Hand-over after the visit to the load-centre customer

They want a two-pole plug-on ground-fault circuit breaker for hot tubs, pumps and workshop circuits in houses. Their electricians now add a separate protection box beside the panel, and want to stop. Volume is 300,000 a year.

**Rating.** 120/240 V, 60 Hz, 30 A, 10 kA, to UL 489. It must carry 30 A in 40 °C air and trip at 40.5 A within the hour. Leakage trip is Class A, between 4 and 6 mA. It must also trip if the load neutral touches ground. A fault on either line opens both, even with the handle held on.

**Panel.** It gets two spaces, 50.8 mm together. Bus blades are 2.4 mm thick at 25.4 mm pitch. The mounting rail has a 3 mm bead, 57.5 mm below the middle of the blade grip. The dead-front opening is 60 mm tall. Overall it may be 120 mm long and 90 mm deep, handle included, and weigh 550 g.

**Wiring.** Two lines and the load neutral, 14 to 4 AWG, tightened to 4.6 N m. The panel's neutral bar can be 450 mm of wire away.

**Use.** One hand works both poles with at most 40 N. The owner tests it monthly, and a hard thumb can give 50 N. It is never repaired, only replaced.

**Price.** Works cost has to stay under 15 dollars, or they keep the separate box.

**Our side.** We are a mid-sized switchgear maker with a press shop, plastics moulding, machining, sheet-metal work, plating, heat treatment, coil winding and electronics assembly. Castings, forgings, extrusions, powder-metal parts, springs, fasteners, rubber and cable come from the usual suppliers.

---

**What has to open, and when**

Five events must open both poles: the hand, a slow overload, a short circuit, a few milliamps of leakage and a grounded load neutral. The slow case is the tightest. The breaker holds 30 A in 40 °C air and lets go at 40.5 A, where heating is (40.5/30)² = 1.8 times as great. The handle must not be able to hold the contacts shut, so it cannot be linked rigidly to them.

**One sensor, below the poles**

Two single-pole breakers with a sensor each would be simplest. But a 240 V load returns its current through the other line, so each sensor would read the full load as leakage. Both lines and the neutral must pass through one sensor.

The sensor stack is 11.7 mm deep, or 13.3 mm with its board. Between the poles there are only 8.4 mm from cavity to cavity, walls included. Behind the poles it would take the depth from 78 to over 91 mm, past the limit of 90. So it goes below them, in a module 38 mm tall, and the breaker becomes 107.5 mm long.

**Four layers and a case**

Each pole is a base and a cover, parted 3 mm off its middle. Every pocket then opens sideways, so one straight pull moulds it and the parts are laid in flat. The two inner layers form the wall between the poles and house the shared trip parts. Layers, module case and handles are pressed in BMC, a thermoset that does not melt beside an arc. Moulding asks for half a degree of draft.

**A toggle the hand cannot hold**

The contact carrier is a copper channel whose two fingers sit in open seats in the handle. A music-wire spring runs from the carrier to a latched cradle of hardened C45 steel.

- Spring rate is about 3.1 N/mm. Switched on, it is stretched 8.1 mm and pulls 25 N.
- Its line passes 3.2 mm from the seat. With the contact 26.8 mm out, contact force is 25 × 3.2 / 26.8 = 3 N.
- When the cradle falls 20 degrees, the line crosses to the other side of the seat, 2.7 mm from it. The carrier opens although the handle has not moved.

A pin in the cradle also strikes the carrier, to break a light weld. The open contacts stand about 12 mm apart. A folded steel chute draws the arc off them, and the gas leaves by a vent at the back.

**Heat and magnetism on one latch**

Electronic overload sensing would need current sensors and a processor. The price aim rules for a bimetal in the current path. It is 1.21 × 6.5 mm and 28 mm long between its connections, so in a grade of 0.25 µΩ m it has about 0.9 milliohm and makes 0.8 W at 30 A.

The bimetal carries a soft-steel yoke and an armature, whose case-hardened seat holds the cradle's tip. That tip presses with about 7 N: 25 N × 10.3 mm / 37.5 mm. As the bimetal warms, it carries the seat off the tip. Release is meant for 88 °C, but a common grade, with a curvature of 28 × 10⁻⁶ per kelvin, then moves the seat only about 0.35 mm. In a short circuit the yoke pulls the armature off directly, from an estimated 380 A. A screw from below springs the load strap and sets the latch overlap, from 1.0 mm to about 0.7 mm.

**One bar for both poles**

A trip bar crosses the wall, with a cam in each pole. A falling cradle turns it and so unlatches the other pole. The solenoid pushes the same bar, so leakage needs one solenoid instead of two, which also serves the price.

The plunger moves 3 mm. With 580 turns and about 10 A for one cycle, I expect some 4 N at the start. The coil is fed from behind the contacts, so opening them cuts it off.

**Milliamps beside thirty amps**

All three conductors pass through a bore 9.4 mm wide at its narrow end. The nickel-iron sensing core carries 1,000 turns. It lies loose in nylon cups, because winding strain would spoil its permeability, and steel shields cover both faces of the coil. A second core, of ferrite with 200 turns, detects a grounded neutral.

The test button presses a bronze leaf onto the load strap, which sends a few milliamps round the sensor. The leaf touches after about 1.2 mm and the button stops on the housing after 1.6 mm. A 50 N thumb therefore loads the housing, and only a few newtons reach the calibrated strap.

**Panel and wires**

Jaws of CuCr1Zr, silver-plated and backed by steel clips, grip the blades. This alloy keeps its spring when the contact is brazed on. Steel rail clips close behind the bead and draw it against the foot.

The lugs are sawn from a hollow aluminium extrusion, tapped M7 and tinned. Three weigh about 8 g. In brass they would weigh 24 g and cost more, so mass and price agree. Their opening is 7.0 × 7.2 mm. Each stands in a well of its own, and the tangs inside are 7.5 mm apart.

The neutral leaves by a coiled 10 AWG pigtail: nearly ten turns of 44 mm and about 110 mm of lead.

**Processes at 300,000 a year**

Strip parts run on progressive dies and multi-slides, so each has one thickness and proper bend radii. The tie, button, trip bar, cams, bobbin, holder and core cups are injection-moulded. Plunger and lug screws are cold-headed. Rivets, spring pins, calibration screws and the pigtail's wire are bought.

**Order of assembly**

1. Join contacts to jaws and carriers, and bimetal, yoke, stop and strap to each other.
2. Load the right base with jaw, clips, trip unit and toggle.
3. Add the two inner layers with trip bar and solenoid between them and a cam staked on at each outer side, then the left pole's works, button and test spring.
4. Close with three rivets, calibrate, and seal the screws before any electronics are near.
5. Fit sensor and board, thread and weld the conductors, and screw on the lugs.
6. Slide on the module case, set two rivets, then fit tie, flap and labels.

**Check against the brief**

- Width: not shown. The drawn 50.8 mm, pigtail aside, has nothing to spare for moulding tolerance, so the outer layers must be thinned by that much.
- Length: met, 107.5 of 120 mm.
- Depth: met, about 78 of 90 mm from rail clips to handle tie at the widest point of its swing, pigtail aside.
- Mass: met, 480 of 550 g.
- Dead front: met; the surrounds are 57.2 mm tall, the opening 60 mm.
- Blades and rail: positions met; grip to be tested.
- Holding 30 A at 40 °C: to be tested. I estimate 81 °C at the bimetal, only 7 K under the 88 °C meant for release.
- Tripping at 40.5 A: not met, by estimate. The 41 K rise becomes 75 K, so about 100 °C in 25 °C air. That moves the seat only some 0.4 mm, against 0.7 mm of overlap, so the strip's grade or length, or the overlap, must change before release.
- 10 kA, and UL 489's endurance and dielectric tests: to be tested.
- Leakage: to be tested; estimated threshold 4.9 to 5.8 mA. Grounded neutral: to be tested.
- Opening with the handle held: met by the spring's geometry.
- Both poles together: to be tested. With all play taken up, the cam moves the other armature an estimated 1.1 mm, against up to 1.0 mm of overlap.
- Wire sizes: met; 4 AWG is 5.9 mm across, in a 7.0 mm opening, and the screw closes to the tang on 14 AWG. Torque of 4.6 N m: to be tested.
- Neutral reach: met, about 540 mm for 450 mm.
- Handle force: to be tested. Springs alone ask up to about 23 N, part-way through switching on: two handles at 215 N mm, over 19 mm.
- Thumb load: met; 50 N on 30 mm² of stop is 1.7 MPa, and bending its rib makes at most 20 MPa, where BMC takes some 80.
- Works cost: not costed; a costing against the 15 dollars is due before release. The bimetals, single solenoid and aluminium lugs serve it.

Three needs are missed on the board, and all must be met before release. The model meets none of them yet. There is no self-test, so a dead board shows only at the monthly test; UL 943 has demanded automatic monitoring since 2015, so the board must get it, which adds to the works cost. The board has no fuse, and its thin supply leads act as the fusible link; each supply needs a proper fuse. Mains copper on the board keeps 1.6 mm, and 0.8 mm at the thyristor's pins, so it depends on its varnish; the spacing must be widened until it suffices without. Still to be worked out are the monitoring circuit, a fuse that passes the solenoid's 10 A for one cycle yet clears a short circuit on the board, and a layout with the wider spacing. The board already fills its module from wall to wall, so whether it has room for all three changes is still to be checked.

design.py (build123d, millimetres) builds the pieces and their assembly, and ends with product, the parts list, where each made piece names the folder of its shop programs. Its other words: bodies: what moves as one, the first standing still; joins: how the copies of a body hold; joints: a tree, each at 0 in the pose drawn; after: joints that move first; flexible: thin and springy; stops: copies that meet at the end of a range; followers: pushed along until they touch; springs: their two ends; order: each copy with the way it comes from, and how far; show: about six seconds of the product at work; set: formed after fitting; comes_out: pulls right out; pushed: stays until it is moved on; bends: pressed aside as the other moves; part_of: the larger machine; in_place: wound, tied or threaded where it sits; yearly: how many are made in a year; spec: the ratings, loads, sizes and flows of such a product; tools: tool points with their payload; harnesses: wires and cables with their ends, holds and runs, cut to length. Part 1 of 2:

FILE: design.py
"""Two-pole plug-on ground-fault circuit breaker, 120/240 V, 30 A."""
from math import asin, atan2, copysign, cos, degrees, dist, hypot, radians, sin

from build123d import *


# Housing. Outlines of pole pieces are (depth behind the shoulder, height); their third axis runs across the pole.
PITCH, HEIGHT, BACK, NOSE = 25.4, 107.5, 52, 57
HALF, SEAM, DRAFT, WALL, STEP = PITCH / 2, -3, 0.5, 2.4, 0.25
ROOM, PAD, SURROUND, RELIEF = 8.5, 5.1, 9, 1.7  # half widths of cavity, bearing pads and surround; depth of the side reliefs
FACE, SURROUND_TOP, BLOCK, BLOCK_Z = -7, 101.6, -12.5, 44.5
FOOT, HEEL_Y, HEEL_Z = 53.5, 43.1, 33.25  # the heel keeps the pigtail down in its channel
MODULE_X, MODULE_Y, MODULE_Z = HALF + ROOM, 43, 38
SLOT, SLOT_Y, NOSE_Z = 3, 42, 88  # bus slot of the one-inch plug-on pattern (UL 67), for a 2.4 blade
RIVET_D, RIVET_GRIP, COUNTERBORE = 2.5, 46, 5.4
SPIGOT = 3.2  # sleeves cross the seam and give each rivet of a pole 6.4 of creepage
DOWEL = 1.5  # two more locate one pole on the other
PIVOT = (31.5, 98)  # the cradle turns on the sleeve of the top rivet
POLE_RIVETS, MODULE_RIVETS = [(4.7, 68.5), (47, 56.5)], [(9.3, 3.9), (37, 3.9)]
RIVETS = [PIVOT] + POLE_RIVETS + MODULE_RIVETS
LABEL_T, LABEL_H, RATING_H = 0.15, 24.5, 20

# Handles
HUB, HUB_R, TILT, RESET = (2.5, 85.5), 9, 19, 2
LEVER_L, LEVER_T, LEVER_W, BARB = 21.8, 7, 9.8, 0.35
TIE_L, TIE_H, TIE_FRONT, TIE_BACK, TIE_LIP = 38.6, 10, 21.5, 17, 1.6
TRUNNION_D, TRUNNION_L = 2.5, 14
HANDLE_SLOT = [(1.2, -3.15), (40, -3.55), (40, 3.55), (1.2, 3.15)]  # for cradle and spring

# Toggle. The carrier snaps over before the handle's dead centre, both ways. Pivots, horns and latch are greased
SEAT_R, SEAT_ANGLE, OPEN_ANGLE, TRIP_ANGLE = 16, 9, -51, 20
FINGER_R, FINGER_ANGLE, NECK, SEAT_SPARE, HORN_ANGLE, LEDGE_ANGLE, LIFT = 0.8, 18, 1.2, 5, 35, -25, -2.45
ANCHOR, RESET_PIN, KICKER_PIN, TRIP_PIN, PIN_D, HOOK_D = (14, 85.5), (14.5, 97.5), (21.5, 93.3), (20.8, 73), 2.5, 1.9
PIN_L, TRIP_PIN_L = 10, 16  # the trip pin spans the cavity, so it can't walk off its cam
HEAVY, THICK, MEDIUM, THIN, CLIP_T, SHIELD_T, LEAF_T = 1.9, 1.52, 1.21, 0.76, 0.46, 0.38, 0.2  # strip gauges
WEB, WEB_FROM, CARRIER_HOOK, CONTACT_AT, CARRIER_L, KEEL, TIP_R = 6.4, 18.7, 21.2, 26.8, 29.4, 1.4, 1
CONTACT_D, CONTACT_T, SLEEVE_D = 5, 1.2, 5.4
JAW_Y, JAW_Z, JAW_H, CLIP_H, JAW_WALL = SLOT_Y - MEDIUM / 2, 95, 8, 8, 37.4
CHUTE_Y, CHUTE_Z, CHUTE_H, INNER_BACK, FLUE_Y = 41, 77, 11, 50.3, 46.8
RAIL_Y, RAIL_Z, RAIL_W = 46.3, 41.5, 10

# Trip unit
LATCH_Z, OVERLAP, ROCKER_Y, ARMATURE_END, RETURN_Y, RETURN_L = 61.5, 1, 15.5, 36.5, 10.2, 7.5  # calibration takes the overlap to about 0.7
TAIL_STOP, NOTCH, GAP_ANGLE = 7.4, 3.4, 6.8  # the yoke pulls the armature in at about 380 A
BIMETAL_Z, BIMETAL_W, JOGGLE = 57.2, 6.5, 1.2
STRAP_W, STRAP_Z, STRAP_TIP, STRAP_FRONT, STRAP_REAR, STRAP_END = 7, 48.5, 5.2, 11.5, 36.7, 40.5
CALIBRATE, COLLAR_H, PILOT_D = (23, 44.5), 1.3, 1.6
SHAFT, SHAFT_D, SHAFT_FLAT, SHAFT_TURN, CAM_T, TOE_R, TOE_STOP = (17.5, 67), 4, 1.2, 8, 2.9, 2, 2.3
COIL_Z, FRAME_Y, FRAME_L, FRAME_W, FRAME_DROP, FRAME_RISE = 45.4, 10, 18, 10, 5.8, 4.4
PLUNGER_Y, PLUNGER_L, PLUNGER_D, PUSH_L, PUSH_D, STROKE = 8.5, 22.5, 3.5, 9, 1.8, 3
BOBBIN_D, BOBBIN_TUBE, BOBBIN_L, FLANGE_T = 8.4, 5.3, 15.4, 0.8
BUTTON_Z, BUTTON_W, BUTTON_H, BUTTON_STROKE, LEAF_Y, LEAF_Z = 55.3, 9, 4, 1.6, 2.8, 41
BUTTON_Y, BUTTON_FLANGE, STEM_DROP, STEM_T = BLOCK + WALL + 0.05, 1.2, 2.7, 1.4

# Ground-fault module
LUG_X, LUG_Y, LUG_Z, LUG_W, LUG_L, LUG_H = (-14.3, 0, 14.3), 8.9, 6.7, 9.8, 19.1, 9.6  # the neutral lug lies level with the others
LUG_ROOF, LUG_FLOOR, WINDOW_W, SCREW_D, SCREW_L = 7, 3.6, 7.2, 7, 12
BAYS, BAY_H, SILL_Y, SILL_Z = [(-14.55, 10.1), (0, 12.4), (14.55, 10.1)], 15.5, 5.5, 7.5
PORT, DECK, BARRIER_Z, BARRIER_T = 8.8, 20.5, 24.5, 2.2  # the ports take insulated 4 AWG
TANG_W, TANG_Y, TANG_TOP, WIRE_Z, RIB_W, RIB_Z = 6.8, 9.7, 36.5, 27, 5, 33.5
BOARD_Y, BOARD_T, BOARD_W, BOARD_H = 30.15, 1.6, 38.2, 31
RING_Z, RING_BORE, RING_TUBE, CORE_ID, CORE_OD, CORE_H, BUILD, CUP_T = 28.6, 9.6, 11.2, 12.5, 17.2, 3.2, 0.6, 0.6
PIGTAIL_Z, CORE_D, STRAND_D, JACKET_D, COIL_R, COIL_PITCH = 30.7, 3, 0.9, 5, 7, 5.4
CHANNEL_W, CHANNEL_L = 4.5, 4  # pinches the pigtail's jacket

# Coil springs: wire, outer diameter, active coils, free length (the main spring's inside its hooks)
MAIN_SPRING, ARMATURE_SPRING, PLUNGER_SPRING = (0.85, 6.2, 11, 15.6), (0.35, 3.2, 7, 8.5), (0.22, 3.2, 6, 9)

UP = (Align.CENTER, Align.CENTER, Align.MIN)
CUT = Mode.SUBTRACT


def polar(origin, length, angle):
    return origin[0] + length * cos(radians(angle)), origin[1] + length * sin(radians(angle))


def bearing(start, end):
    return degrees(atan2(end[1] - start[1], end[0] - start[0]))


def turned(point, centre, angle):
    return polar(centre, dist(centre, point), bearing(centre, point) + angle)


SEAT_ON, SEAT_OFF = polar(HUB, SEAT_R, SEAT_ANGLE - TILT), polar(HUB, SEAT_R, SEAT_ANGLE + TILT)
HOOK = polar(polar(SEAT_OFF, CARRIER_HOOK - HOOK_D / 2, OPEN_ANGLE), WEB - MEDIUM / 2, OPEN_ANGLE + 90)
EYE = polar(ANCHOR, HOOK_D / 2, 0)  # the spring's hooks bear on the near edges of their holes
FIXED_Z, JAW_END = SEAT_ON[1] + WEB + 2 * CONTACT_T, SEAT_ON[0] + CARRIER_L
TIP = (CARRIER_L - TIP_R, KEEL + TIP_R)
LEDGE = polar(polar(SEAT_OFF, hypot(*TIP), OPEN_ANGLE + bearing((0, 0), TIP)), TIP_R, LEDGE_ANGLE - 90)
YOKE_Z, YOKE_X, YOKE_END = BIMETAL_Z - JOGGLE - MEDIUM / 2 - HEAVY, BIMETAL_W / 2 + 1.3 + HEAVY, ARMATURE_END + 0.2
ROCKER_Z = LATCH_Z - MEDIUM
SCREW_Z, LUG_TOP = LUG_Z + LUG_H / 2, LUG_Z + LUG_H
TANG_REAR = LUG_Y + LUG_L - LUG_FLOOR - THICK / 2
SCREW_HOME = TANG_REAR - THICK / 2
SCREW_OUT = SCREW_HOME - LUG_Y
CUP_H = CORE_H / 2 + 0.05 + CUP_T
SENSE_Y = BOARD_Y - FLANGE_T - SHIELD_T - 2 * (CUP_H + BUILD)
NEUTRAL_Y = SENSE_Y - SHIELD_T - CORE_H - 2 * BUILD

# Pigtail: (feed, turn about the wire, bend angle, bend radius, pitch), then the stripped end
PIGTAIL_START, STRIPPED = (0, 33, PIGTAIL_Z), 25
LEAD = [(10.2, 0, 90, 5.5, 0), (PIGTAIL_Z - 5.5 - COIL_R - JACKET_D / 2, 90, 90, COIL_R, 0), (14.1, -90, 90, COIL_R, 0),
        (25, 180, 97, 5, 0), (7.6, -84, 9.86 * 360, COIL_R, -COIL_PITCH)]
LEAD_END, BARE_TIP = 8.5, 8
BARE_END = [(LEAD_END + 0.2, -35, 150, 2.7, 0), (3, 5, 48, 11, 0)]


def rect(u0, u1, v0, v1):
    return [(u0, v0), (u1, v0), (u1, v1), (u0, v1)]


def both_sides(points):
    return points + [(-p[0], *p[1:]) for p in reversed(points)]


def outline(points, radius=0):
    """A polygon with rounded corners; a third number gives a corner its own radius."""
    with BuildSketch() as sketch:
        Polygon(*[p[:2] for p in points], align=None)
        for u, v, *own in points:
            if r := (own or [radius])[0]:
                fillet(sketch.vertices().sort_by_distance((u, v))[0], r)
    return sketch.face()


def disc(centre, d):
    return Pos(*centre) * Face(Wire.make_circle(d / 2))


def drafted(face, start, end, mode=Mode.ADD, plane=Plane.XY):
    """Extrudes a moulded feature, which narrows by the draft from start to end."""
    prism = Solid.extrude(face, (0, 0, abs(end - start)))
    prism = prism.draft(prism.faces().filter_by(Axis.Z, reverse=True), Plane.XY, DRAFT)
    add(plane.offset(start) * (prism if end > start else prism.mirror(Plane.XY)), mode=mode)


def straight(face, start, end, mode=Mode.ADD, plane=Plane.XY):
    extrude(plane.offset(start) * face, end - start, mode=mode)


def bent(points, t, r):
    """The section of a strip of thickness t, bent at inner radius r along its middle line."""
    ways = [bearing(a, b) for a, b in zip(points, points[1:])]
    left, right = [], []
    for point, before, after in zip(points, ways[:1] + ways, ways + ways[-1:]):
        turn = (after - before + 180) % 360 - 180
        for edge, side in (left, 1), (right, -1):
            corner = polar(point, side * t / 2 / cos(radians(turn / 2)), before + turn / 2 + 90)
            edge.append((*corner, turn and (r if turn * side > 0 else r + t)))
    return outline(right + left[::-1])


def tang_rib(top):
    """Runs across under the poles, seats the tangs and keys the module"""
    front, rear = TANG_Y - RIB_W / 2, TANG_Y + RIB_W / 2
    return [(front, top), (front, RIB_Z, 0.8), (rear, RIB_Z, 0.8), (rear, top)]


def tang_socket():
    return outline(rect(TANG_Y - THICK / 2 - 0.1, TANG_Y + THICK / 2 + 0.1, RIB_Z - 1, TANG_TOP + 0.15))


def layer_outside(side, outer):
    """The outer form of half a pole: side +1 is a base, -1 a cover. Outer layers run on down beside the module."""
    lower = [(0, 0), (MODULE_Y, 0, 1), (MODULE_Y, HEEL_Z)] if outer else [(0, MODULE_Z), *tang_rib(MODULE_Z), (HEEL_Y, MODULE_Z), (HEEL_Y, HEEL_Z)]
    body = lower + [(44.6, HEEL_Z), (46.5, 35.5), (FOOT, 35.5, 1), (FOOT, 47.5, 1), (BACK, 49.5, 1), (BACK, NOSE_Z - 1.5, 1),
                    (NOSE, NOSE_Z + 1, 1), (NOSE, HEIGHT, 0.5), (0, HEIGHT, 1)]
    surround = [(1, SURROUND_TOP), (FACE, SURROUND_TOP, 1), (FACE, 66.3), (BLOCK, 65.4, 0.4), (BLOCK, BLOCK_Z, 0.4), (1, BLOCK_Z)]
    crown, step_w, step_end = (PAD + 0.4, 9, 4.5) if side > 0 else (8, 4.2, 22)  # slight steps on surround and shoulder
    recesses = [(outline([(27, HEIGHT + 1), (27, 98), (41.5, 98), (48, NOSE_Z + 2.5), (NOSE + 1, NOSE_Z - 8), (NOSE + 1, HEIGHT + 1)]), RELIEF),
                (outline([(-1, SURROUND_TOP + 0.3), (STEP, SURROUND_TOP + 0.3), (STEP, HEIGHT - STEP, 0.8), (step_end, HEIGHT - STEP),
                          (step_end, HEIGHT + 1), (-1, HEIGHT + 1)]), step_w)]
    if outer:
        recesses += [(outline(rect(PIVOT[0] - 3.2, PIVOT[0] + 3.2, 89, 100), 1), RELIEF), (disc((48.5, 38.7), 3.4), WALL)]
        recesses += [(disc(rivet, COUNTERBORE), PITCH - RIVET_GRIP / 2) for rivet in RIVETS]
    else:  # trip bar, solenoid and plunger lie between the two inner layers
        recesses += [(outline([(TOE_STOP, 42.5), (12, 42.5), (22, 65, 2), (22, 71.2, 3), (14, 71.2, 3), (TOE_STOP, 49.5)], 0.6), 2.2),
                     (outline(rect(FRAME_Y - 0.12, FRAME_Y + FRAME_L + 0.12, COIL_Z - FRAME_DROP - 0.1, COIL_Z + FRAME_RISE + 0.1)), FRAME_W / 2 + 0.1),
                     (outline(rect(FRAME_Y, PLUNGER_Y + PLUNGER_L + 0.03, COIL_Z - 2, COIL_Z + 2)), 2),
                     (outline(rect(21, 26, MODULE_Z - 1, COIL_Z + 2)), 7.2), (tang_socket(), TANG_W / 2 + 0.15)]
    with BuildPart() as form:
        drafted(outline(body), SEAM, side * HALF)
        drafted(outline(surround), SEAM, side * crown)
        drafted(Pos(STEP / 2, -STEP / 2) * outline(surround), SEAM, side * SURROUND)
        for face, depth in recesses:
            drafted(face, side * HALF, side * (HALF - depth), CUT)
        for rivet in POLE_RIVETS * (not outer):
            drafted(disc(rivet, SLEEVE_D + 0.05 - side * 0.05), side * HALF, side * (HALF - 0.1) + DOWEL, Mode.ADD if side > 0 else CUT)
    return form.part


def make_layer(side, outer, button):
    bed, gap = STRAP_Z - THICK / 2, THICK / 2 + 0.1
    stop = [turned((PIVOT[0], LATCH_Z + rise), PIVOT, TRIP_ANGLE) for rise in (-2.2, 3.6)]  # for the cradle; it walls the flue off from the latch
    tang_x = LUG_X[2] - HALF
    pockets = [  # outline and half width
        (outline([(WALL, 51.5), (42.9, 50.3), (42.9, 60.6, 1), *stop, (FLUE_Y, stop[1][1], 1.5), (FLUE_Y, 60.6), (INNER_BACK, 60.6),
                  (INNER_BACK, 91), (JAW_WALL, 91), (JAW_WALL, HEIGHT - WALL, 2), (WALL, HEIGHT - WALL), (WALL, 72.3), (13.4, 72.3), (13.4, 64.8),
                  (TAIL_STOP, 64.8), (TAIL_STOP, 59.3), (WALL, 59.3)], 0.6), ROOM),
        (disc(HUB, 2 * HUB_R + 0.6), PAD),
        (outline(rect(FACE - 1, 0, HUB[1] - 7.41, HUB[1] + 7.05)), PAD),  # handle window, with overtravel to reset
        (outline(rect(RETURN_Y - 1.8, RETURN_Y + 1.8, 64, LATCH_Z + RETURN_L + 0.03)), 1.8),
        (outline(rect(CHUTE_Y - 0.2, INNER_BACK, CHUTE_Z - 0.2, CHUTE_Z + CHUTE_H + 0.2)), ROOM + THIN + 0.1),
        (outline(rect(INNER_BACK - 1, BACK + 1, 62, 65)), 5),  # arc vent
        (outline(rect(JAW_Y - 1.3, 52.5, JAW_Z - 0.12, JAW_Z + JAW_H + 0.12)), 6.8),
        (outline(rect(JAW_Y - 0.75, JAW_END + 0.15, 90, JAW_Z + 1)), SLOT),
        (outline(rect(SLOT_Y, NOSE + 1, JAW_Z - 0.12, HEIGHT + 1)), SLOT),
        (outline(rect(20.5, 31, HEIGHT - 0.5, HEIGHT + 1)), 9.5),  # panel in the end face
        (outline(rect(4.5, 5.7, HEIGHT - 0.8, HEIGHT + 1)), 4.2),
        (outline(rect(STRAP_FRONT - gap, STRAP_REAR + gap, bed - 0.05, 52)), STRAP_W / 2 + 0.15),
        (outline(rect(STRAP_FRONT + 3, STRAP_REAR - 3.5, bed - 1, bed + 1)), STRAP_W / 2 + 0.15),  # the strap springs into this
        (outline([(STRAP_REAR - gap, STRAP_END), (STRAP_REAR + gap, STRAP_END), (STRAP_REAR + gap, bed + 1), (STRAP_REAR - gap - 2, bed + 1),
                  (STRAP_REAR - gap, bed - 1)]), STRAP_W / 2 + 0.15),  # the strap shuts this slot against arc gas
        (outline(rect(CALIBRATE[0] - 1.7, CALIBRATE[0] + 1.7, STRAP_END, bed)), 1.7),
        (outline(rect(CALIBRATE[0] - 3.2, CALIBRATE[0] + 3.2, MODULE_Z - 1, CALIBRATE[1] + 0.04)), 3.2),
        (outline(rect(STRAP_REAR - 2.2, 41.3, MODULE_Z - 1, 44.5), 0.6), PAD),  # well of the load wire
        (tang_socket(), TANG_W / 2 + 0.15 + (tang_x if outer else -tang_x)),
        (outline(rect(10, 17.4, MODULE_Z + WALL, 45), 0.6), PAD),
        (outline(rect(RAIL_Y - 0.35, FOOT + 1, RAIL_Z - 3.15, RAIL_Z + 3.15)), RAIL_W / 2 + 0.15),
        (outline(rect(BLOCK + WALL, 0, 47, 63), 0.6), SURROUND - WALL),
        (outline(rect(FACE + WALL, 0, 65.5, 75.5), 0.6), SURROUND - WALL),
        (outline(rect(FACE + WALL, 0, 96, 99.2), 0.6), SURROUND - WALL)]
    if button:
        pockets += [
            (outline(rect(BLOCK - 1, FACE, BUTTON_Z - BUTTON_H / 2 - 0.2, BUTTON_Z + BUTTON_H / 2 + 0.2)), BUTTON_W / 2 + 0.15),
            (outline(rect(-1, WALL + 1, BUTTON_Z - STEM_DROP - STEM_T / 2 - 0.15, BUTTON_Z - STEM_DROP + STEM_T / 2 + 0.15)), BUTTON_W / 2 + 0.15),
            (Pos(LEAF_Y, LEAF_Z) * outline([(0, -0.1), (2.1, -0.1), (2.1, 3.9), (1.3, 3.9), (1.3, 5.5), (5.2, 5.5), (5.2, 13), (0, 13)]),
             STRAP_W / 2 + 0.15),
            (outline(rect(LEAF_Y, LEAF_Y + 2.1, MODULE_Z - 1, LEAF_Z + 1)), 1.5)]
    tongues = [(JAW_WALL, JAW_WALL + 1.3, 91.8, 103)] + [(LEAF_Y / 2, LEAF_Y, MODULE_Z + 0.3, 50.2)] * button  # lap the seam beside live parts
    sleeve_end = -THICK / 2 - 0.12
    with BuildPart() as layer:
        add(layer_outside(side, outer))
        if outer:
            roof = MODULE_Z + 0.1
            drafted(outline([(-1, roof), *tang_rib(roof), (HEEL_Y, roof), (HEEL_Y, -1), (-1, -1)]), SEAM, side * (ROOM + 0.15), CUT)
        for face, depth in pockets:
            if depth > side * SEAM:
                drafted(face, SEAM, side * depth, CUT)
        straight(outline([(BACK + 0.05, -SLOT), (NOSE + 1, -9.3), (NOSE + 1, 9.3), (BACK + 0.15, SLOT)]), -HEIGHT, -CHUTE_Z, CUT, Plane.XZ)  # lead-in
        drafted(disc(HUB, 10), side * ROOM, side * PAD)
        drafted(outline(rect(18.5, 21.5, 81, 91), 0.8), side * ROOM, side * (PAD + 0.1))  # guides the carrier
        drafted(disc(HUB, TRUNNION_D + 0.25), side * PAD, side * (TRUNNION_L / 2 + 0.2), CUT)
        drafted(disc(PIVOT, 8.6), side * ROOM, -side * sleeve_end)
        if side > 0:
            drafted(disc(PIVOT, SLEEVE_D), -sleeve_end, SEAM - SPIGOT)
            drafted(disc((RAIL_Y + 2.2, RAIL_Z), 3.8), RAIL_W / 2 + 0.15, SEAM)  # keeps the rail clip
        else:
            drafted(disc(PIVOT, SLEEVE_D + 0.2), sleeve_end, SEAM - SPIGOT - 0.2, CUT)
        for rivet in POLE_RIVETS:
            drafted(disc(rivet, SLEEVE_D + 0.08 - side * 0.08), SEAM, SEAM - SPIGOT + side * 0.1, Mode.ADD if side > 0 else CUT)
        for y0, y1, z0, z1 in tongues:
            if side > 0:
                drafted(outline(rect(y0, y1, z0, z1)), SEAM, SEAM - SPIGOT)
            else:
                drafted(outline(rect(y0 - 0.1, y1 + 0.1, z0 - 1, z1 + 0.1)), SEAM, SEAM - SPIGOT - 0.1, CUT)
        if button:
            drafted(outline(rect(BUTTON_Y + BUTTON_FLANGE + BUTTON_STROKE, 1, BUTTON_Z - 0.7, BUTTON_Z + 2)), side * (SURROUND - WALL), SEAM)  # its stop
        if side < 0 and not outer:
            drafted(outline(rect(TANG_Y - THICK / 2, TANG_Y + THICK / 2, RIB_Z + 0.2, TANG_TOP)), SEAM, tang_x - TANG_W / 2 - 0.15)  # ends the socket
        for rivet in RIVETS:
            drafted(disc(rivet, RIVET_D + 0.4), SEAM - side * SPIGOT, side * (HALF + DOWEL), CUT)
        if not outer:
            straight(disc(SHAFT, SHAFT_D + 0.25), -HALF, HALF, CUT)
            front, rear = (polar(LEDGE, run, LEDGE_ANGLE) for run in (-1, 8.5))
            drafted(outline([front, (front[0], 65.5, 0.6), (rear[0], 65.5, 0.6), rear]), side * ROOM, side * 3.2)  # stops the open carrier
    return layer.part


def make_left_cover():
    return make_layer(-1, outer=True, button=True)


def make_left_base():
    return make_layer(1, outer=False, button=True)


def make_right_cover():
    return make_layer(-1, outer=False, button=False)


def make_right_base():
    return make_layer(1, outer=True, button=False)


def funnel(stages):
    """A room of rounded rectangles: (middle, height, width, depth, corner radius) for each stage."""
    loft([Pos(*middle, z) * outline(rect(-w / 2, w / 2, -d / 2, d / 2), r) for middle, z, w, d, r in stages], ruled=True)


def make_module_rooms():
    """The inside of the ground-fault module, open to the top. Each lug is led into a well of its own"""
    inside = MODULE_X - 1.4
    with BuildPart() as rooms:
        drafted(outline(rect(-inside, inside, 2.2, BOARD_Y - 1.75), 0.6), MODULE_Z, DECK)
        drafted(outline(rect(1.8 - inside, inside - 1.8, 20, BOARD_Y + 1)), MODULE_Z, DECK)
        for x in -LUG_X[2] / 2, LUG_X[2] / 2:
            drafted(outline(rect(x - BARRIER_T / 2, x + BARRIER_T / 2, 0, BOARD_Y)), DECK, BARRIER_Z, CUT)
        drafted(outline(rect(-10, 10, NEUTRAL_Y - 0.6, BOARD_Y + 0.5)), BARRIER_Z + 1, DECK + 1.6)  # lower under the toroids
        straight(disc((0, RING_Z), CORE_OD + 2 * BUILD + 0.3), 0.5 - NEUTRAL_Y, -BOARD_Y, plane=Plane.XZ)
        drafted(outline(rect(1.8 - inside, inside - 1.8, BOARD_Y, MODULE_Y - 2), 0.6), MODULE_Z, LUG_Z)
        drafted(outline(rect(0.2 - inside, inside - 0.2, BOARD_Y - 0.35, BOARD_Y + BOARD_T + 0.35)), MODULE_Z, LUG_Z)
        drafted(outline(rect(-4.5, 4.5, MODULE_Y - CHANNEL_L, MODULE_Y), 1), LUG_Z, MODULE_Z, CUT)
        for x in LUG_X:
            flare = 0.2 if x else 0.8
            funnel([((x, LUG_Y + LUG_L / 2), LUG_Z, LUG_W + 0.2, LUG_L + 0.2, 0.5), ((x, LUG_Y + LUG_L / 2), DECK - 2.5, LUG_W + 0.4, LUG_L + 0.4, 0.5),
                    ((x - copysign(0.8 - flare, x) / 2, LUG_Y + LUG_L / 2 - 0.45), DECK, LUG_W + 0.9 + flare, LUG_L + 1.4, 0.5)])
    return rooms.part


def make_wire_ports():
    """Flared ports that take the insulation and lead the strands into the lugs"""
    front = LUG_Y + LUG_ROOF
    with BuildPart() as ports:
        for middle in [(x, (front + SCREW_HOME) / 2) for x in LUG_X]:
            funnel([(middle, 0, PORT + 1.6, PORT + 1.6, 3.8), (middle, 1, PORT, PORT, 3), (middle, 4.5, PORT - 0.2, PORT - 0.2, 2.9),
                    (middle, LUG_Z, WINDOW_W - 0.2, SCREW_HOME - front, 2.1)])
    return ports.part


def make_module_case():
    with BuildPart() as case:
        straight(outline(rect(-MODULE_X, MODULE_X, 0, MODULE_Y)), 0, MODULE_Z)
        add([make_module_rooms(), make_wire_ports()], mode=CUT)
        drafted(outline(rect(-PITCH, PITCH, TANG_Y - RIB_W / 2 - 0.2, TANG_Y + RIB_W / 2 + 0.2)), MODULE_Z, RIB_Z - 0.25, CUT)
        for (middle, width), x in zip(BAYS, LUG_X):
            for bottom, depth in (-1, SILL_Y), (SILL_Z, LUG_Y - 1.8):
                drafted(outline(rect(middle - width / 2, middle + width / 2, bottom, BAY_H)), 0, -depth, CUT, Plane.XZ)
            straight(disc((x, SCREW_Z), SCREW_D + 0.6), 0, -LUG_Y, CUT, Plane.XZ)
        channel = both_sides([(JACKET_D / 2 + 0.4, MODULE_Z + 1), (CHANNEL_W / 2, HEEL_Z), (CHANNEL_W / 2, PIGTAIL_Z - JACKET_D / 2, 2.1)])
        straight(outline(channel), -MODULE_Y, CHANNEL_L - MODULE_Y, CUT, Plane.XZ)
        for rivet in MODULE_RIVETS:
            for x in -MODULE_X, MODULE_X:
                drafted(disc(rivet, RIVET_D + 0.5), x, 0, CUT, Plane.YZ)
    return case.part


def make_handle():
    seat, horn = polar((0, 0), SEAT_R, SEAT_ANGLE), HORN_ANGLE - TILT
    face = polar(polar((0, 0), dist(HUB, RESET_PIN), bearing(HUB, RESET_PIN) - TILT), PIN_D / 2, horn - 90)  # of the horn that resets the cradle
    swing = (FINGER_ANGLE + OPEN_ANGLE - TILT - SEAT_SPARE, -1), (FINGER_ANGLE + TILT + SEAT_SPARE, 1)  # with room to reset, and for the contacts to wear
    lips = [polar(polar(seat, NECK / 2 + 0.08, way + 90 * side), run, way) for way, side in swing for run in (0, 9)[::-side]]
    top, neck = LEVER_T / 2, LEVER_T / 2 - BARB
    lever = [(-8.3, top, 1.5), (0.1 - TIE_BACK, top), (0.1 - TIE_BACK, neck), (-TIE_BACK - TIE_LIP - 0.05, neck),
             (-TIE_BACK - TIE_LIP - 0.05, top), (-LEVER_L, top, 0.7)]
    with BuildSketch() as profile:
        Circle(HUB_R)
        add(outline([(-7, top + 1.8)] + lever + [(u, -v, *r) for u, v, *r in reversed(lever)] + [(-7, -top - 1.8)]))
        add(outline([polar(face, -16, horn), (3, -8), (16.5, -2.6, 1), (18.2, -1.5), (*polar(face, 1.6, horn), 0.5)]))
        add([disc(seat, 2 * FINGER_R + 0.1), outline(lips)], mode=CUT)  # V seat of the carrier
    with BuildPart() as handle:
        for side in -1, 1:
            drafted(profile.face(), 0, side * LEVER_W / 2)
        Cylinder(TRUNNION_D / 2, TRUNNION_L)
        straight(outline(HANDLE_SLOT), -15, 15, CUT, Plane.XZ)
    return handle.part


def make_handle_tie():
    window, catch = LEVER_T / 2 + 0.15, LEVER_T / 2 - BARB + 0.03
    with BuildPart() as tie:
        drafted(outline(rect(-TIE_L / 2, TIE_L / 2, -TIE_H / 2, TIE_H / 2), 0.5), TIE_BACK, TIE_FRONT)
        chamfer(tie.edges().group_by(Axis.Z)[-1], 0.25)
        drafted(outline(rect(-6.7, 6.7, -3.4, 3.4), 0.4), TIE_BACK, TIE_FRONT - 1.6, CUT)
        for x in -HALF, HALF:
            straight(outline(rect(x - LEVER_W / 2 - 0.15, x + LEVER_W / 2 + 0.15, -window, window)), TIE_BACK, TIE_FRONT, CUT)
            for low, high in (-window, -catch), (catch, window):  # short barbs, so that the walls can bow
                straight(outline(rect(x - 1, x + 1, low, high)), TIE_BACK, TIE_BACK + TIE_LIP)
    return tie.part


def make_test_button():
    with BuildPart() as button:
        drafted(outline(rect(-BUTTON_W / 2, BUTTON_W / 2, -BUTTON_H / 2, BUTTON_H / 2), 0.8), BUTTON_Y, BLOCK - 1.9)
        fillet(button.edges().group_by(Axis.Z)[0], 0.4)
        straight(outline(rect(-BUTTON_W / 2 - 1, BUTTON_W / 2 + 1, -3.8, 3.8), 0.5), BUTTON_Y, BUTTON_Y + BUTTON_FLANGE)
        stem = outline(rect(-BUTTON_W / 2, BUTTON_W / 2, STEM_DROP - STEM_T / 2, STEM_DROP + STEM_T / 2), 0.4)
        drafted(stem, BUTTON_Y + BUTTON_FLANGE, LEAF_Y + 0.25)  # preloads the test spring
    return button.part


def make_test_spring():
    """Its tip stands above the button's stem, and gives when it has met the load strap."""
    front, rear, foot = LEAF_Y + 0.06 + LEAF_T / 2, LEAF_Y + 2, LEAF_Z + LEAF_T / 2
    with BuildPart() as spring:
        straight(bent([(front, BUTTON_Z + 1.2), (front, foot), (rear, foot), (rear, foot + 3.6)], LEAF_T, 0.6), -STRAP_W / 2, STRAP_W / 2)
    return spring.part


def make_cradle():
    tip = (PIVOT[0], LATCH_Z - OVERLAP)
    with BuildPart() as cradle:
        with BuildSketch(Plane.XY.offset(-THICK / 2)):
            add(outline([(PIVOT[0], 102.7, 0), (11, 102.7, 4), (9.5, 78.5, 4), (tip[0] - 1.5, tip[1], 0.8), (*tip, 0.1), (tip[0], 66.3, 3),
                         (23.6, 74.6, 3), (14.2, 80.7, 1), (16.5, 84, 2), (16.5, 90.4, 0.8), (23, 90.4, 2.5), (28, 95.5), (PIVOT[0], 95.5)]))
            add(disc(PIVOT, 9.4))
            add([disc(PIVOT, SLEEVE_D + 0.15), disc(ANCHOR, HOOK_D)] + [disc(pin, PIN_D) for pin in (RESET_PIN, KICKER_PIN, TRIP_PIN)], mode=CUT)
        extrude(amount=THICK)
    return cradle.part


def make_carrier():
    """A channel with two fingers; the origin is their tip. A falling cradle's kicker pin strikes their shoulders."""
    end, root = CARRIER_L, WEB - MEDIUM - 1
    cheek, middle = LEVER_W / 2 - MEDIUM / 2, WEB - MEDIUM / 2
    under, over = (polar((0, 0), NECK / 2, FINGER_ANGLE + way) for way in (-90, 90))
    shoulder = [(11.5, root - 0.4, 3), (6.9, 7.6, 0.8), (5.2, 7.6, 0.8), (*polar(over, 5, FINGER_ANGLE), 1)]
    with BuildSketch() as plate:
        Circle(FINGER_R)
        add(outline([under, (*polar(under, 6.2, FINGER_ANGLE), 1), (10, -0.4, 3), (17, -0.4, 3), (20.7, KEEL, 3), (end, KEEL, TIP_R), (end, root),
                     (WEB_FROM, root), (WEB_FROM, root - 0.4, 0.3), *shoulder, over]))
    with BuildPart() as carrier:
        straight(bent([(root - 0.5, -cheek), (middle, -cheek), (middle, cheek), (root - 0.5, cheek)], MEDIUM, 1), WEB_FROM, end, plane=Plane.YZ)
        for side in -cheek, cheek:
            straight(plate.face(), side - MEDIUM / 2, side + MEDIUM / 2)
        straight(disc((CARRIER_HOOK, 0), HOOK_D), -WEB, 0, CUT, Plane.XZ)
    return carrier.part


def make_contact():
    with BuildPart() as contact:
        Cylinder(CONTACT_D / 2, CONTACT_T, align=UP)
        chamfer(contact.edges().group_by(Axis.Z)[-1], 0.2)
    return contact.part


def make_jaw():
    """Grips a 2.4 bus blade of the one-inch plug-on pattern; its foot carries the fixed contact."""
    foot = FIXED_Z + MEDIUM / 2
    with BuildPart() as jaw:
        straight(bent(both_sides([(2.5, 53.3), (1.45, 51), (5.3, JAW_Y)]), MEDIUM, 1), JAW_Z, JAW_Z + JAW_H)
        straight(bent([(JAW_Y, JAW_Z), (JAW_Y, foot), (JAW_END, foot)], MEDIUM, 1), -2.8, 2.8, plane=Plane.YZ)
    return jaw.part


def make_jaw_clip():
    with BuildPart() as clip:
        straight(bent(both_sides([(2.8, 49.5), (7.6, JAW_Y - (MEDIUM + CLIP_T) / 2)]), CLIP_T, 1.9), JAW_Z, JAW_Z + CLIP_H)
    return clip.part


def make_rail_clip():
    """Shuts behind the 3 mm rail bead of the one-inch plug-on pattern, and draws it against the foot"""
    with BuildPart() as clip:
        straight(bent(both_sides([(2.15, 12.4), (0.85, 10.4), (2.5, 7.3), (2.85, 0)]), CLIP_T, 1.9), -RAIL_W / 2, RAIL_W / 2)
    return clip.part


def make_arc_chute():
    with BuildPart() as chute:
        straight(bent(both_sides([(ROOM + THIN / 2, CHUTE_Y), (ROOM + THIN / 2, INNER_BACK - 0.12 - THIN / 2)]), THIN, 0.8), CHUTE_Z, CHUTE_Z + CHUTE_H)
    return chute.part


def make_bimetal():
    with BuildPart() as bimetal:
        straight(bent([(STRAP_TIP, BIMETAL_Z), (30, BIMETAL_Z), (33, BIMETAL_Z - JOGGLE), (42, BIMETAL_Z - JOGGLE)], MEDIUM, 1.3), -BIMETAL_W / 2, BIMETAL_W / 2)
    return bimetal.part


def make_load_strap():
    lap = BIMETAL_Z - (MEDIUM + THICK) / 2
    with BuildPart() as strap:
        straight(bent([(STRAP_TIP, lap), (STRAP_FRONT, lap), (STRAP_FRONT, STRAP_Z), (STRAP_REAR, STRAP_Z), (STRAP_REAR, STRAP_END)],
                      THICK, 1.3), -STRAP_W / 2, STRAP_W / 2)
        straight(disc((CALIBRATE[0], 0), 3 + THICK), -STRAP_Z, -STRAP_Z - THICK / 2 - COLLAR_H, plane=Plane.XZ)
        straight(disc((CALIBRATE[0], 0), 3), -STRAP_Z - 2 * THICK, -STRAP_Z + THICK, CUT, Plane.XZ)  # M3
        straight(disc((STRAP_REAR - 5.5, 0), PILOT_D), -STRAP_Z - THICK, -STRAP_Z + THICK, CUT, Plane.XZ)
    return strap.part


def make_yoke():
    """A channel round the bimetal. The armature rocks in its hooks, over a wedge of air."""
    web, leg, front, top = YOKE_Z + HEAVY / 2, YOKE_X - HEAVY / 2, ROCKER_Y - 1.1, LATCH_Z + 2
    near, far = (polar((ROCKER_Y, ROCKER_Z), run, -GAP_ANGLE) for run in (2.1, 25))
    with BuildPart() as yoke:
        straight(bent([(top, -leg), (web, -leg), (web, leg), (top, leg)], HEAVY, 1.6), front, YOKE_END, plane=Plane.YZ)
        straight(outline(rect(front - 1, ROCKER_Y + 0.1, ROCKER_Z - 0.02, LATCH_Z + 0.4)), -ROOM, ROOM, CUT)
        straight(outline([(near[0], top), near, far, (far[0], top)]), -ROOM, ROOM, CUT)
    return yoke.part


def make_armature_stop():
    """A non-magnetic stirrup under the yoke. The armature rests under its hooks, so the bimetal carries it along."""
    web, leg, top = YOKE_Z - THIN / 2, YOKE_X + 0.15 + THIN / 2, LATCH_Z + 1.6
    front, hook = YOKE_END - 3.5, ARMATURE_END - 1
    with BuildPart() as stop:
        straight(bent([(top, -leg), (web, -leg), (web, leg), (top, leg)], THIN, 0.8), front, YOKE_END + 1.7, plane=Plane.YZ)
        straight(outline([(front - 1, 57.3), (YOKE_END + 0.1, 57.3, 0.4), (YOKE_END + 0.1, LATCH_Z), (hook, LATCH_Z), (hook, top), (front - 1, top)]),
                 -ROOM, ROOM, CUT)
    return stop.part


def make_armature():
    neck, edge = YOKE_X - HEAVY - 0.15, YOKE_X + 1.25
    with BuildPart() as armature:
        straight(outline(both_sides([(3, TAIL_STOP + 0.15), (3, 12), (edge, 12), (edge, ROCKER_Y), (neck, ROCKER_Y, 0.1), (neck, ROCKER_Y + NOTCH, 0.1),
                                     (edge, ROCKER_Y + NOTCH), (edge, ARMATURE_END)]), 0.6), ROCKER_Z, LATCH_Z)
        straight(outline(rect(-2.3, 2.3, PIVOT[0] - 5.2, PIVOT[0]), 0.4), ROCKER_Z, LATCH_Z, CUT)  # latch seat
    return armature.part


def shaft_section(play=0):
    with BuildSketch() as section:
        Circle(SHAFT_D / 2 + play)
        split(bisect_by=Plane.YZ.offset(SHAFT_FLAT + play), keep=Keep.BOTTOM)
    return Pos(*SHAFT) * section.face()


def make_trip_bar(staked=True):
    toe = (PLUNGER_Y - TOE_R, COIL_Z)
    across, journal = bearing(SHAFT, toe) + 90, HALF - ROOM + 0.15
    end = journal + CAM_T
    head, height = (disc(SHAFT, 5.2), 0.6) if staked else (shaft_section(), 1.2)
    with BuildSketch() as lever:
        add([disc(SHAFT, 7), disc(toe, 2 * TOE_R)])
        Polygon(polar(SHAFT, 2.5, across), polar(SHAFT, -3, across), polar(toe, -1.9, across), polar(toe, 0.5, across), align=None)
        add(outline([turned(corner, SHAFT, SHAFT_TURN) for corner in rect(0, TOE_STOP, MODULE_Z, LATCH_Z)]), mode=CUT)  # this flat meets the housing
    with BuildPart() as bar:
        for side in -1, 1:
            drafted(lever.face(), 0, side * 2)
            straight(disc(SHAFT, SHAFT_D), 0, side * journal)
            straight(shaft_section(), side * journal, side * end)
            straight(head, side * end, side * (end + height))
    return bar.part


def make_trip_cam():
    """Its toe presses the armature down; a falling cradle's pin strikes its ramp."""
    struck = polar(turned(TRIP_PIN, PIVOT, TRIP_ANGLE), PIN_D / 2 + 0.05, -45)
    ramp = [turned(polar(struck, run, 45), SHAFT, SHAFT_TURN) for run in (2, -3)]  # the housing, not the bar, stops the cradle
    with BuildPart() as cam:
        with BuildSketch():
            add(disc(SHAFT, 6.4))
            add(outline([(SHAFT[0], SHAFT[1] - 3), (27, 64), (30, LATCH_Z - 0.52, 1.2), (33.2, 65), (33.2, 72), ramp[0], ramp[1],
                         (SHAFT[0], SHAFT[1] + 2.5)], 0.5))
            add(shaft_section(-0.01), mode=CUT)
        extrude(amount=CAM_T)
    return cam.part


def make_solenoid_frame():
    near, far, base = MEDIUM / 2, FRAME_L - MEDIUM / 2, MEDIUM / 2 - FRAME_DROP
    with BuildPart() as frame:
        straight(bent([(near, FRAME_RISE), (near, base), (far, base), (far, FRAME_RISE)], MEDIUM, 0.7), -FRAME_W / 2, FRAME_W / 2, plane=Plane.YZ)
        straight(disc((0, 0), PUSH_D + 0.2), 0, -MEDIUM, CUT, Plane.XZ)
        straight(disc((0, 0), PLUNGER_D + 0.3), MEDIUM - FRAME_L, -FRAME_L, CUT, Plane.XZ)
    return frame.part


def make_tube(outer, inner, length):
    with BuildPart() as tube:
        Cylinder(outer / 2, length, align=UP)
        Hole(inner / 2)
    return tube.part


def make_bobbin():
    with BuildPart() as bobbin:
        Cylinder(BOBBIN_TUBE / 2, BOBBIN_L, align=UP)
        with Locations((0, 0, 0), (0, 0, BOBBIN_L - FLANGE_T)):
            Cylinder(BOBBIN_D / 2, FLANGE_T, align=UP)
        drafted(disc((0, 0), PLUNGER_D + 0.3), BOBBIN_L, BOBBIN_L / 2, CUT)
        drafted(disc((0, 0), PLUNGER_D + 0.3), 0, BOBBIN_L / 2, CUT)
    return bobbin.part


def make_solenoid_coil():
    return make_tube(BOBBIN_D - 0.2, BOBBIN_TUBE, BOBBIN_L - 2 * FLANGE_T)


def make_plunger():
    with BuildPart() as plunger:
        Cylinder(PUSH_D / 2, PUSH_L, align=UP)
        straight(disc((0, 0), PLUNGER_D), PUSH_L, PLUNGER_L)
    return plunger.part


def make_spring(sizes, length):
    return make_tube(sizes[1], sizes[1] - 2 * sizes[0], length)


def make_main_spring():
    return make_spring(MAIN_SPRING, dist(EYE, HOOK))


def make_armature_spring():
    return make_spring(ARMATURE_SPRING, RETURN_L)


def make_plunger_spring():
    return make_spring(PLUNGER_SPRING, PLUNGER_Y + PUSH_L - FRAME_Y - MEDIUM)


def make_neutral_core():
    return make_tube(CORE_OD, CORE_ID, CORE_H)


def make_sense_core():
    return make_tube(CORE_OD - 2 * CUP_T - 0.15, CORE_ID + 2 * CUP_T + 0.15, CORE_H)


def make_core_cup():
    """Two cups case the sensing core, so that the winding neither strains it nor is cut by it."""
    with BuildPart() as cup:
        add(make_tube(CORE_OD, CORE_ID, CUP_H))
        fillet(cup.edges().group_by(Axis.Z)[0], 0.4)
        add(Pos(Z=CUP_T) * make_tube(CORE_OD - 2 * CUP_T, CORE_ID + 2 * CUP_T, CUP_H), mode=CUT)
    return cup.part


def make_winding(height):
    with BuildPart() as winding:
        add(make_tube(CORE_OD + 2 * BUILD, CORE_ID - 2 * BUILD, height + 2 * BUILD))
        add(Pos(Z=BUILD) * make_tube(CORE_OD, CORE_ID, height), mode=CUT)
        straight(disc(polar((0, 0), (CORE_OD + CORE_ID) / 4, 20), 1), 0, BUILD, CUT)  # between first and last turn
    return winding.part


def make_sense_winding():
    return make_winding(2 * CUP_H)


def make_neutral_winding():
    return make_winding(CORE_H)


def make_shield():
    """One on each face of the sensing coil keeps off the fields of the load wires and the solenoid."""
    return make_tube(CORE_OD + 2 * BUILD, CORE_ID - 2 * BUILD + 0.1, SHIELD_T)


def make_toroid_holder():
    with BuildPart() as holder:
        straight(disc((0, 0), CORE_OD + 2 * BUILD), -FLANGE_T, 0)
        drafted(disc((0, 0), RING_TUBE + 0.05), -FLANGE_T, NEUTRAL_Y - BOARD_Y)
        straight(disc((0, 0), RING_TUBE), 0, BOARD_T)
        drafted(disc((0, 0), RING_BORE), BOARD_T, NEUTRAL_Y - BOARD_Y, CUT)
    return holder.part


def make_board():
    """The origin is the middle of the toroids; the parts face the back."""
    with BuildPart() as board:
        straight(outline(rect(-BOARD_W / 2, BOARD_W / 2, LUG_Z - RING_Z, LUG_Z - RING_Z + BOARD_H)), 0, BOARD_T)
        Hole(RING_TUBE / 2 + 0.05)
    return board.part


def make_lug():
    """Box lug to UL 486 for 14 to 4 AWG."""
    with BuildPart() as lug:
        straight(outline(rect(-LUG_W / 2, LUG_W / 2, 0, LUG_L), 0.6), 0, LUG_H)
        straight(outline(rect(-WINDOW_W / 2, WINDOW_W / 2, LUG_ROOF, LUG_L - LUG_FLOOR), 0.2), 0, LUG_H, CUT)
        straight(disc((0, LUG_H / 2), SCREW_D), 0, -LUG_ROOF - 1, CUT, Plane.XZ)  # M7
    return lug.part


def make_lug_screw():
    with BuildPart() as screw:
        Cylinder(SCREW_D / 2, SCREW_L, align=UP)
        chamfer(screw.edges().filter_by(GeomType.CIRCLE), 0.5)
        straight(outline(rect(-SCREW_D, SCREW_D, -0.6, 0.6)), SCREW_L - 2, SCREW_L, CUT)
    return screw.part


def make_tang():
    deck = LUG_TOP + THICK / 2  # keeps the lug down
    with BuildPart() as tang:
        straight(bent([(TANG_REAR, LUG_Z + 0.1), (TANG_REAR, deck), (TANG_Y, deck), (TANG_Y, TANG_TOP)], THICK, 1.3), -TANG_W / 2, TANG_W / 2,
                 plane=Plane.YZ)
        straight(disc((0, PIGTAIL_Z), CORE_D + 0.1), 0, -TANG_Y - THICK, CUT, Plane.XZ)
    return tang.part


def wire_path(moves, before, after):
    """The middle line of the pigtail, with a straight length added at each end."""
    at, heading, toward = Vector(PIGTAIL_START), Vector(0, 1, 0), Vector(0, 0, -1)
    last, edges = at - heading * before, []
    for feed, turn, angle, radius, pitch in moves:
        at, toward = at + heading * feed, toward.rotate(Axis((0, 0, 0), heading), turn)
        plane = Plane(at + toward * radius, x_dir=-toward, z_dir=heading.cross(toward))
        if pitch:
            bend = Edge.make_helix(-pitch, -pitch * angle / 360, radius).mirror(Plane.XY)
        else:
            bend = Edge.make_circle(radius, start_angle=0, end_angle=angle)
        edges += [Edge.make_line(last, at), plane * bend]
        heading, toward = (v.rotate(Axis((0, 0, 0), plane.z_dir), angle) for v in (heading, toward))
        last = at = plane.origin - toward * radius + plane.z_dir * pitch * angle / 360
    return Wire(edges + [Edge.make_line(at, at + heading * after)])


def make_pigtail_core():
    covered = wire_path(LEAD, STRIPPED, LEAD_END - 1)
    run, *bends = wire_path(LEAD + BARE_END, STRIPPED, BARE_TIP).order_edges()[2 * len(LEAD):]
    bare = Wire([run.trim(0.7, 1), *bends])
    with BuildPart() as core:
        with BuildSketch(Plane(covered @ 0, z_dir=covered % 0)):
            Circle(CORE_D / 2)
        sweep(path=covered)
        with BuildSketch(Plane(bare @ 0, z_dir=bare % 0)):
            Circle(STRAND_D + 0.1)
            with PolarLocations(STRAND_D + 0.1, 6):
                Circle(STRAND_D / 2)
        sweep(path=bare)
    return core.part


def make_pigtail_jacket():
    path = wire_path(LEAD, 0, LEAD_END)
    skin, bore = (sweep(Plane(path @ 0, z_dir=path % 0) * Circle(d / 2), path).faces() for d in (JACKET_D, CORE_D))
    ends = [Face(a.wire(), [b.wire()]) for a, b in zip(skin.filter_by(GeomType.PLANE), bore.filter_by(GeomType.PLANE))]
    return Solid(Shell(ends + (skin + bore).filter_by(GeomType.PLANE, reverse=True)))


def make_label(width, height, radius):
    with BuildPart() as label:
        straight(outline(rect(-width / 2, width / 2, 0, height), radius), 0, LABEL_T)
    return label.part


def make_wiring_label():
    return make_label(2 * MODULE_X, LABEL_H, 1.5)


def make_rating_label():
    return make_label(2 * SURROUND - 0.4, RATING_H, 1)


def make_flap():
    roof = BAY_H - 0.05 - LABEL_T / 2
    with BuildPart() as flap:
        straight(bent([(6.5, roof), (0, roof), (6.8, 9.2)], LABEL_T, 0.3), -4.7, 4.7, plane=Plane.YZ)
    return flap.part


def make_pin(length):
    """Slotted spring pin to ISO 8752, as fitted."""
    with BuildPart() as pin:
        straight(disc((0, 0), PIN_D), 0, -length)
        chamfer(pin.edges().filter_by(GeomType.CIRCLE), 0.5, 0.25)
        straight(disc((0, 0), PIN_D - 1), 0, -length, CUT)
        straight(outline(rect(-0.15, 0.15, -PIN_D, 0)), 0, -length, CUT)
    return pin.part


def make_calibration_screw():
    with BuildPart() as screw:
        Cylinder(2.8, 2.4, align=UP)
        fillet(screw.edges().group_by(Axis.Z)[-1], 1.2)
        straight(disc((0, 0), 3), -6, 0)
    return screw.part


def make_rivet():
    with BuildPart() as rivet:
        straight(disc((0, 0), 4.4), -RIVET_GRIP - 1.5, 1.5)
        fillet(rivet.edges().filter_by(GeomType.CIRCLE), 1.4)
        add(Pos(Z=-RIVET_GRIP) * make_tube(5, RIVET_D, RIVET_GRIP), mode=CUT)
    return rivet.part

if __name__ == "__main__":
    LEFT, RIGHT = POLES = [Plane.YZ.offset(x).location for x in (-HALF, HALF)]
    MIDDLE, TO_BACK, TO_FRONT, TO_LOAD = Plane.YZ.location, Rot(X=-90), Rot(X=90), Rot(Z=225)
    CARRIER = Pos(*SEAT_OFF) * Rot(Z=OPEN_ANGLE)
    contact = make_contact()
    assembly = Compound(children=[
        LEFT * make_left_cover(),  # Left cover-1
        LEFT * make_left_base(),  # Left base-1
        RIGHT * make_right_cover(),  # Right cover-1
        RIGHT * make_right_base(),  # Right base-1
        Pos() * make_module_case(),  # Module case-1
        *[MIDDLE * Pos(*at, RIVET_GRIP / 2) * make_rivet() for at in RIVETS],  # Rivet
        *[pole * Pos(*HUB) * Rot(Z=TILT) * make_handle() for pole in POLES],  # Handle
        Pos(0, *HUB) * Rot(X=90 + TILT) * make_handle_tie(),  # Handle tie-1
        Pos(-HALF, 0, BUTTON_Z) * TO_BACK * make_test_button(),  # Test button-1
        LEFT * make_test_spring(),  # Test spring-1
        *[pole * make_cradle() for pole in POLES],  # Cradle
        *[pole * Pos(*RESET_PIN, PIN_L / 2) * TO_LOAD * make_pin(PIN_L) for pole in POLES],  # Reset pin
        *[pole * Pos(*KICKER_PIN, PIN_L / 2) * TO_LOAD * make_pin(PIN_L) for pole in POLES],  # Kicker pin
        *[pole * Pos(*TRIP_PIN, TRIP_PIN_L / 2) * TO_LOAD * make_pin(TRIP_PIN_L) for pole in POLES],  # Trip pin
        *[pole * CARRIER * make_carrier() for pole in POLES],  # Carrier
        *[pole * CARRIER * Pos(CONTACT_AT, WEB) * TO_BACK * contact for pole in POLES],  # Contact
        *[pole * Pos(SEAT_ON[0] + CONTACT_AT, FIXED_Z) * TO_FRONT * contact for pole in POLES],  # Contact
        *[pole * Pos(*EYE) * Rot(Z=bearing(EYE, HOOK)) * Rot(Y=90) * make_main_spring() for pole in POLES],  # Main spring
        *[Pos(x, 0) * make_jaw() for x in (-HALF, HALF)],  # Jaw
        *[Pos(x, 0) * make_jaw_clip() for x in (-HALF, HALF)],  # Jaw clip
        *[Pos(x, 0) * make_arc_chute() for x in (-HALF, HALF)],  # Arc chute
        *[pole * Pos(RAIL_Y, RAIL_Z) * Rot(Z=-90) * make_rail_clip() for pole in POLES],  # Rail clip
        *[pole * make_bimetal() for pole in POLES],  # Bimetal
        *[pole * make_load_strap() for pole in POLES],  # Load strap
        *[pole * make_yoke() for pole in POLES],  # Yoke
        *[pole * make_armature_stop() for pole in POLES],  # Armature stop
        *[Pos(x, 0) * make_armature() for x in (-HALF, HALF)],  # Armature
        *[Pos(x, RETURN_Y, LATCH_Z) * make_armature_spring() for x in (-HALF, HALF)],  # Armature spring
        *[Pos(x, *CALIBRATE) * Rot(X=180) * make_calibration_screw() for x in (-HALF, HALF)],  # Calibration screw
        MIDDLE * make_trip_bar(),  # Trip bar-1
        *[MIDDLE * Pos(Z=side * (HALF - ROOM + 0.15 + CAM_T / 2) - CAM_T / 2) * make_trip_cam() for side in (-1, 1)],  # Trip cam
        Pos(0, FRAME_Y, COIL_Z) * make_solenoid_frame(),  # Solenoid frame-1
        Pos(0, FRAME_Y + MEDIUM, COIL_Z) * TO_BACK * make_bobbin(),  # Bobbin-1
        Pos(0, FRAME_Y + MEDIUM + FLANGE_T, COIL_Z) * TO_BACK * make_solenoid_coil(),  # Solenoid coil-1
        Pos(0, PLUNGER_Y, COIL_Z) * TO_BACK * make_plunger(),  # Plunger-1
        Pos(0, FRAME_Y + MEDIUM, COIL_Z) * TO_BACK * make_plunger_spring(),  # Plunger spring-1
        Pos(0, BOARD_Y, RING_Z) * Rot(Z=180) * TO_FRONT * make_board(),  # Board-1
        Pos(0, BOARD_Y, RING_Z) * TO_BACK * make_toroid_holder(),  # Toroid holder-1
        *[Pos(0, y - SHIELD_T, RING_Z) * TO_BACK * make_shield() for y in (BOARD_Y - FLANGE_T, SENSE_Y)],  # Shield
        Pos(0, SENSE_Y + BUILD + CUP_T, RING_Z) * TO_BACK * make_sense_core(),  # Sense core-1
        *[Pos(0, SENSE_Y + BUILD + CUP_H, RING_Z) * way * Pos(Z=-CUP_H) * make_core_cup() for way in (TO_BACK, TO_FRONT)],  # Core cup
        Pos(0, SENSE_Y, RING_Z) * TO_BACK * make_sense_winding(),  # Sense winding-1
        Pos(0, NEUTRAL_Y + BUILD, RING_Z) * TO_BACK * make_neutral_core(),  # Neutral core-1
        Pos(0, NEUTRAL_Y, RING_Z) * TO_BACK * make_neutral_winding(),  # Neutral winding-1
        *[Pos(x, LUG_Y, LUG_Z) * make_lug() for x in LUG_X],  # Lug
        *[Pos(x, SCREW_HOME, SCREW_Z) * TO_FRONT * Rot(Z=50) * make_lug_screw() for x in LUG_X],  # Lug screw
        *[Pos(x, 0) * make_tang() for x in LUG_X],  # Tang
        Pos() * make_pigtail_core(),  # Pigtail core-1
        Pos() * make_pigtail_jacket(),  # Pigtail jacket-1
        Pos(0, 0, BAY_H) * TO_FRONT * make_wiring_label(),  # Wiring label-1
        Pos(HALF, BLOCK + 0.02, 45) * TO_FRONT * make_rating_label(),  # Rating label-1
        Pos(BAYS[0][0], 0) * make_flap(),  # Flap-1
    ])

POLE_X, INNER = {1: -HALF, 2: HALF}, {1: "Left base-1", 2: "Right cover-1"}
BLACK, POLYESTER = "#2b2b2b plastic", "PBT-GF30 V0"
PIGTAIL = "stranded copper wire AWG10, white PVC 600 V 105 C, stripped and coiled"
MADE = {  # material and finish
    **dict.fromkeys(["Left cover", "Left base", "Right cover", "Right base", "Module case", "Handle"], ("BMC", BLACK)),
    **dict.fromkeys(["Trip bar", "Trip cam", "Bobbin", "Toroid holder"], (POLYESTER, "#d9d2bd plastic")),
    **dict.fromkeys(["Armature", "Arc chute", "Solenoid frame", "Shield"], ("steel DC01", "zinc steel")),
    **dict.fromkeys(["Main spring", "Armature spring", "Plunger spring"], ("spring steel", "steel")),
    **dict.fromkeys(["Jaw clip", "Rail clip"], ("spring steel", "blackened steel")),
    **dict.fromkeys(["Carrier", "Load strap"], ("copper ETP", "copper")), "Tang": ("copper ETP", "tin"),
    **dict.fromkeys(["Solenoid coil", "Sense winding", "Neutral winding"], ("copper winding", "copper")),
    "Handle tie": ("PA6 V0", BLACK), "Test button": ("PC V0", "#f4dc1e plastic"), "Test spring": ("phosphor bronze", "bronze"),
    "Jaw": ("copper CuCr1Zr", "silver"), "Bimetal": ("bimetal strip steel", "steel"), "Yoke": ("galvanised steel DX51D", "zinc steel"),
    "Armature stop": ("stainless steel 304", "stainless steel"), "Core cup": ("PA6 V0", "white plastic"), "Cradle": ("steel C45", "blackened steel"),
    "Contact": ("silver contact AgSnO2", "silver"),
    "Plunger": ("cold-heading steel C10C", "zinc steel"), "Lug": ("aluminium 6061-T6", "tin"),
    "Lug screw": ("bolt steel 23MnB4", "brass"),  # yellow zinc
    "Sense core": ("nickel-iron strip", "steel"), "Neutral core": ("ceramic ferrite MnZn", "ferrite"), "Board": ("FR4", "green plastic"),
    "Wiring label": ("polyester film", "#dcdce2 plastic"), "Rating label": ("polyester film", "#332e2e plastic"),
    "Flap": ("polyester film", "#9c9ca3 plastic")}
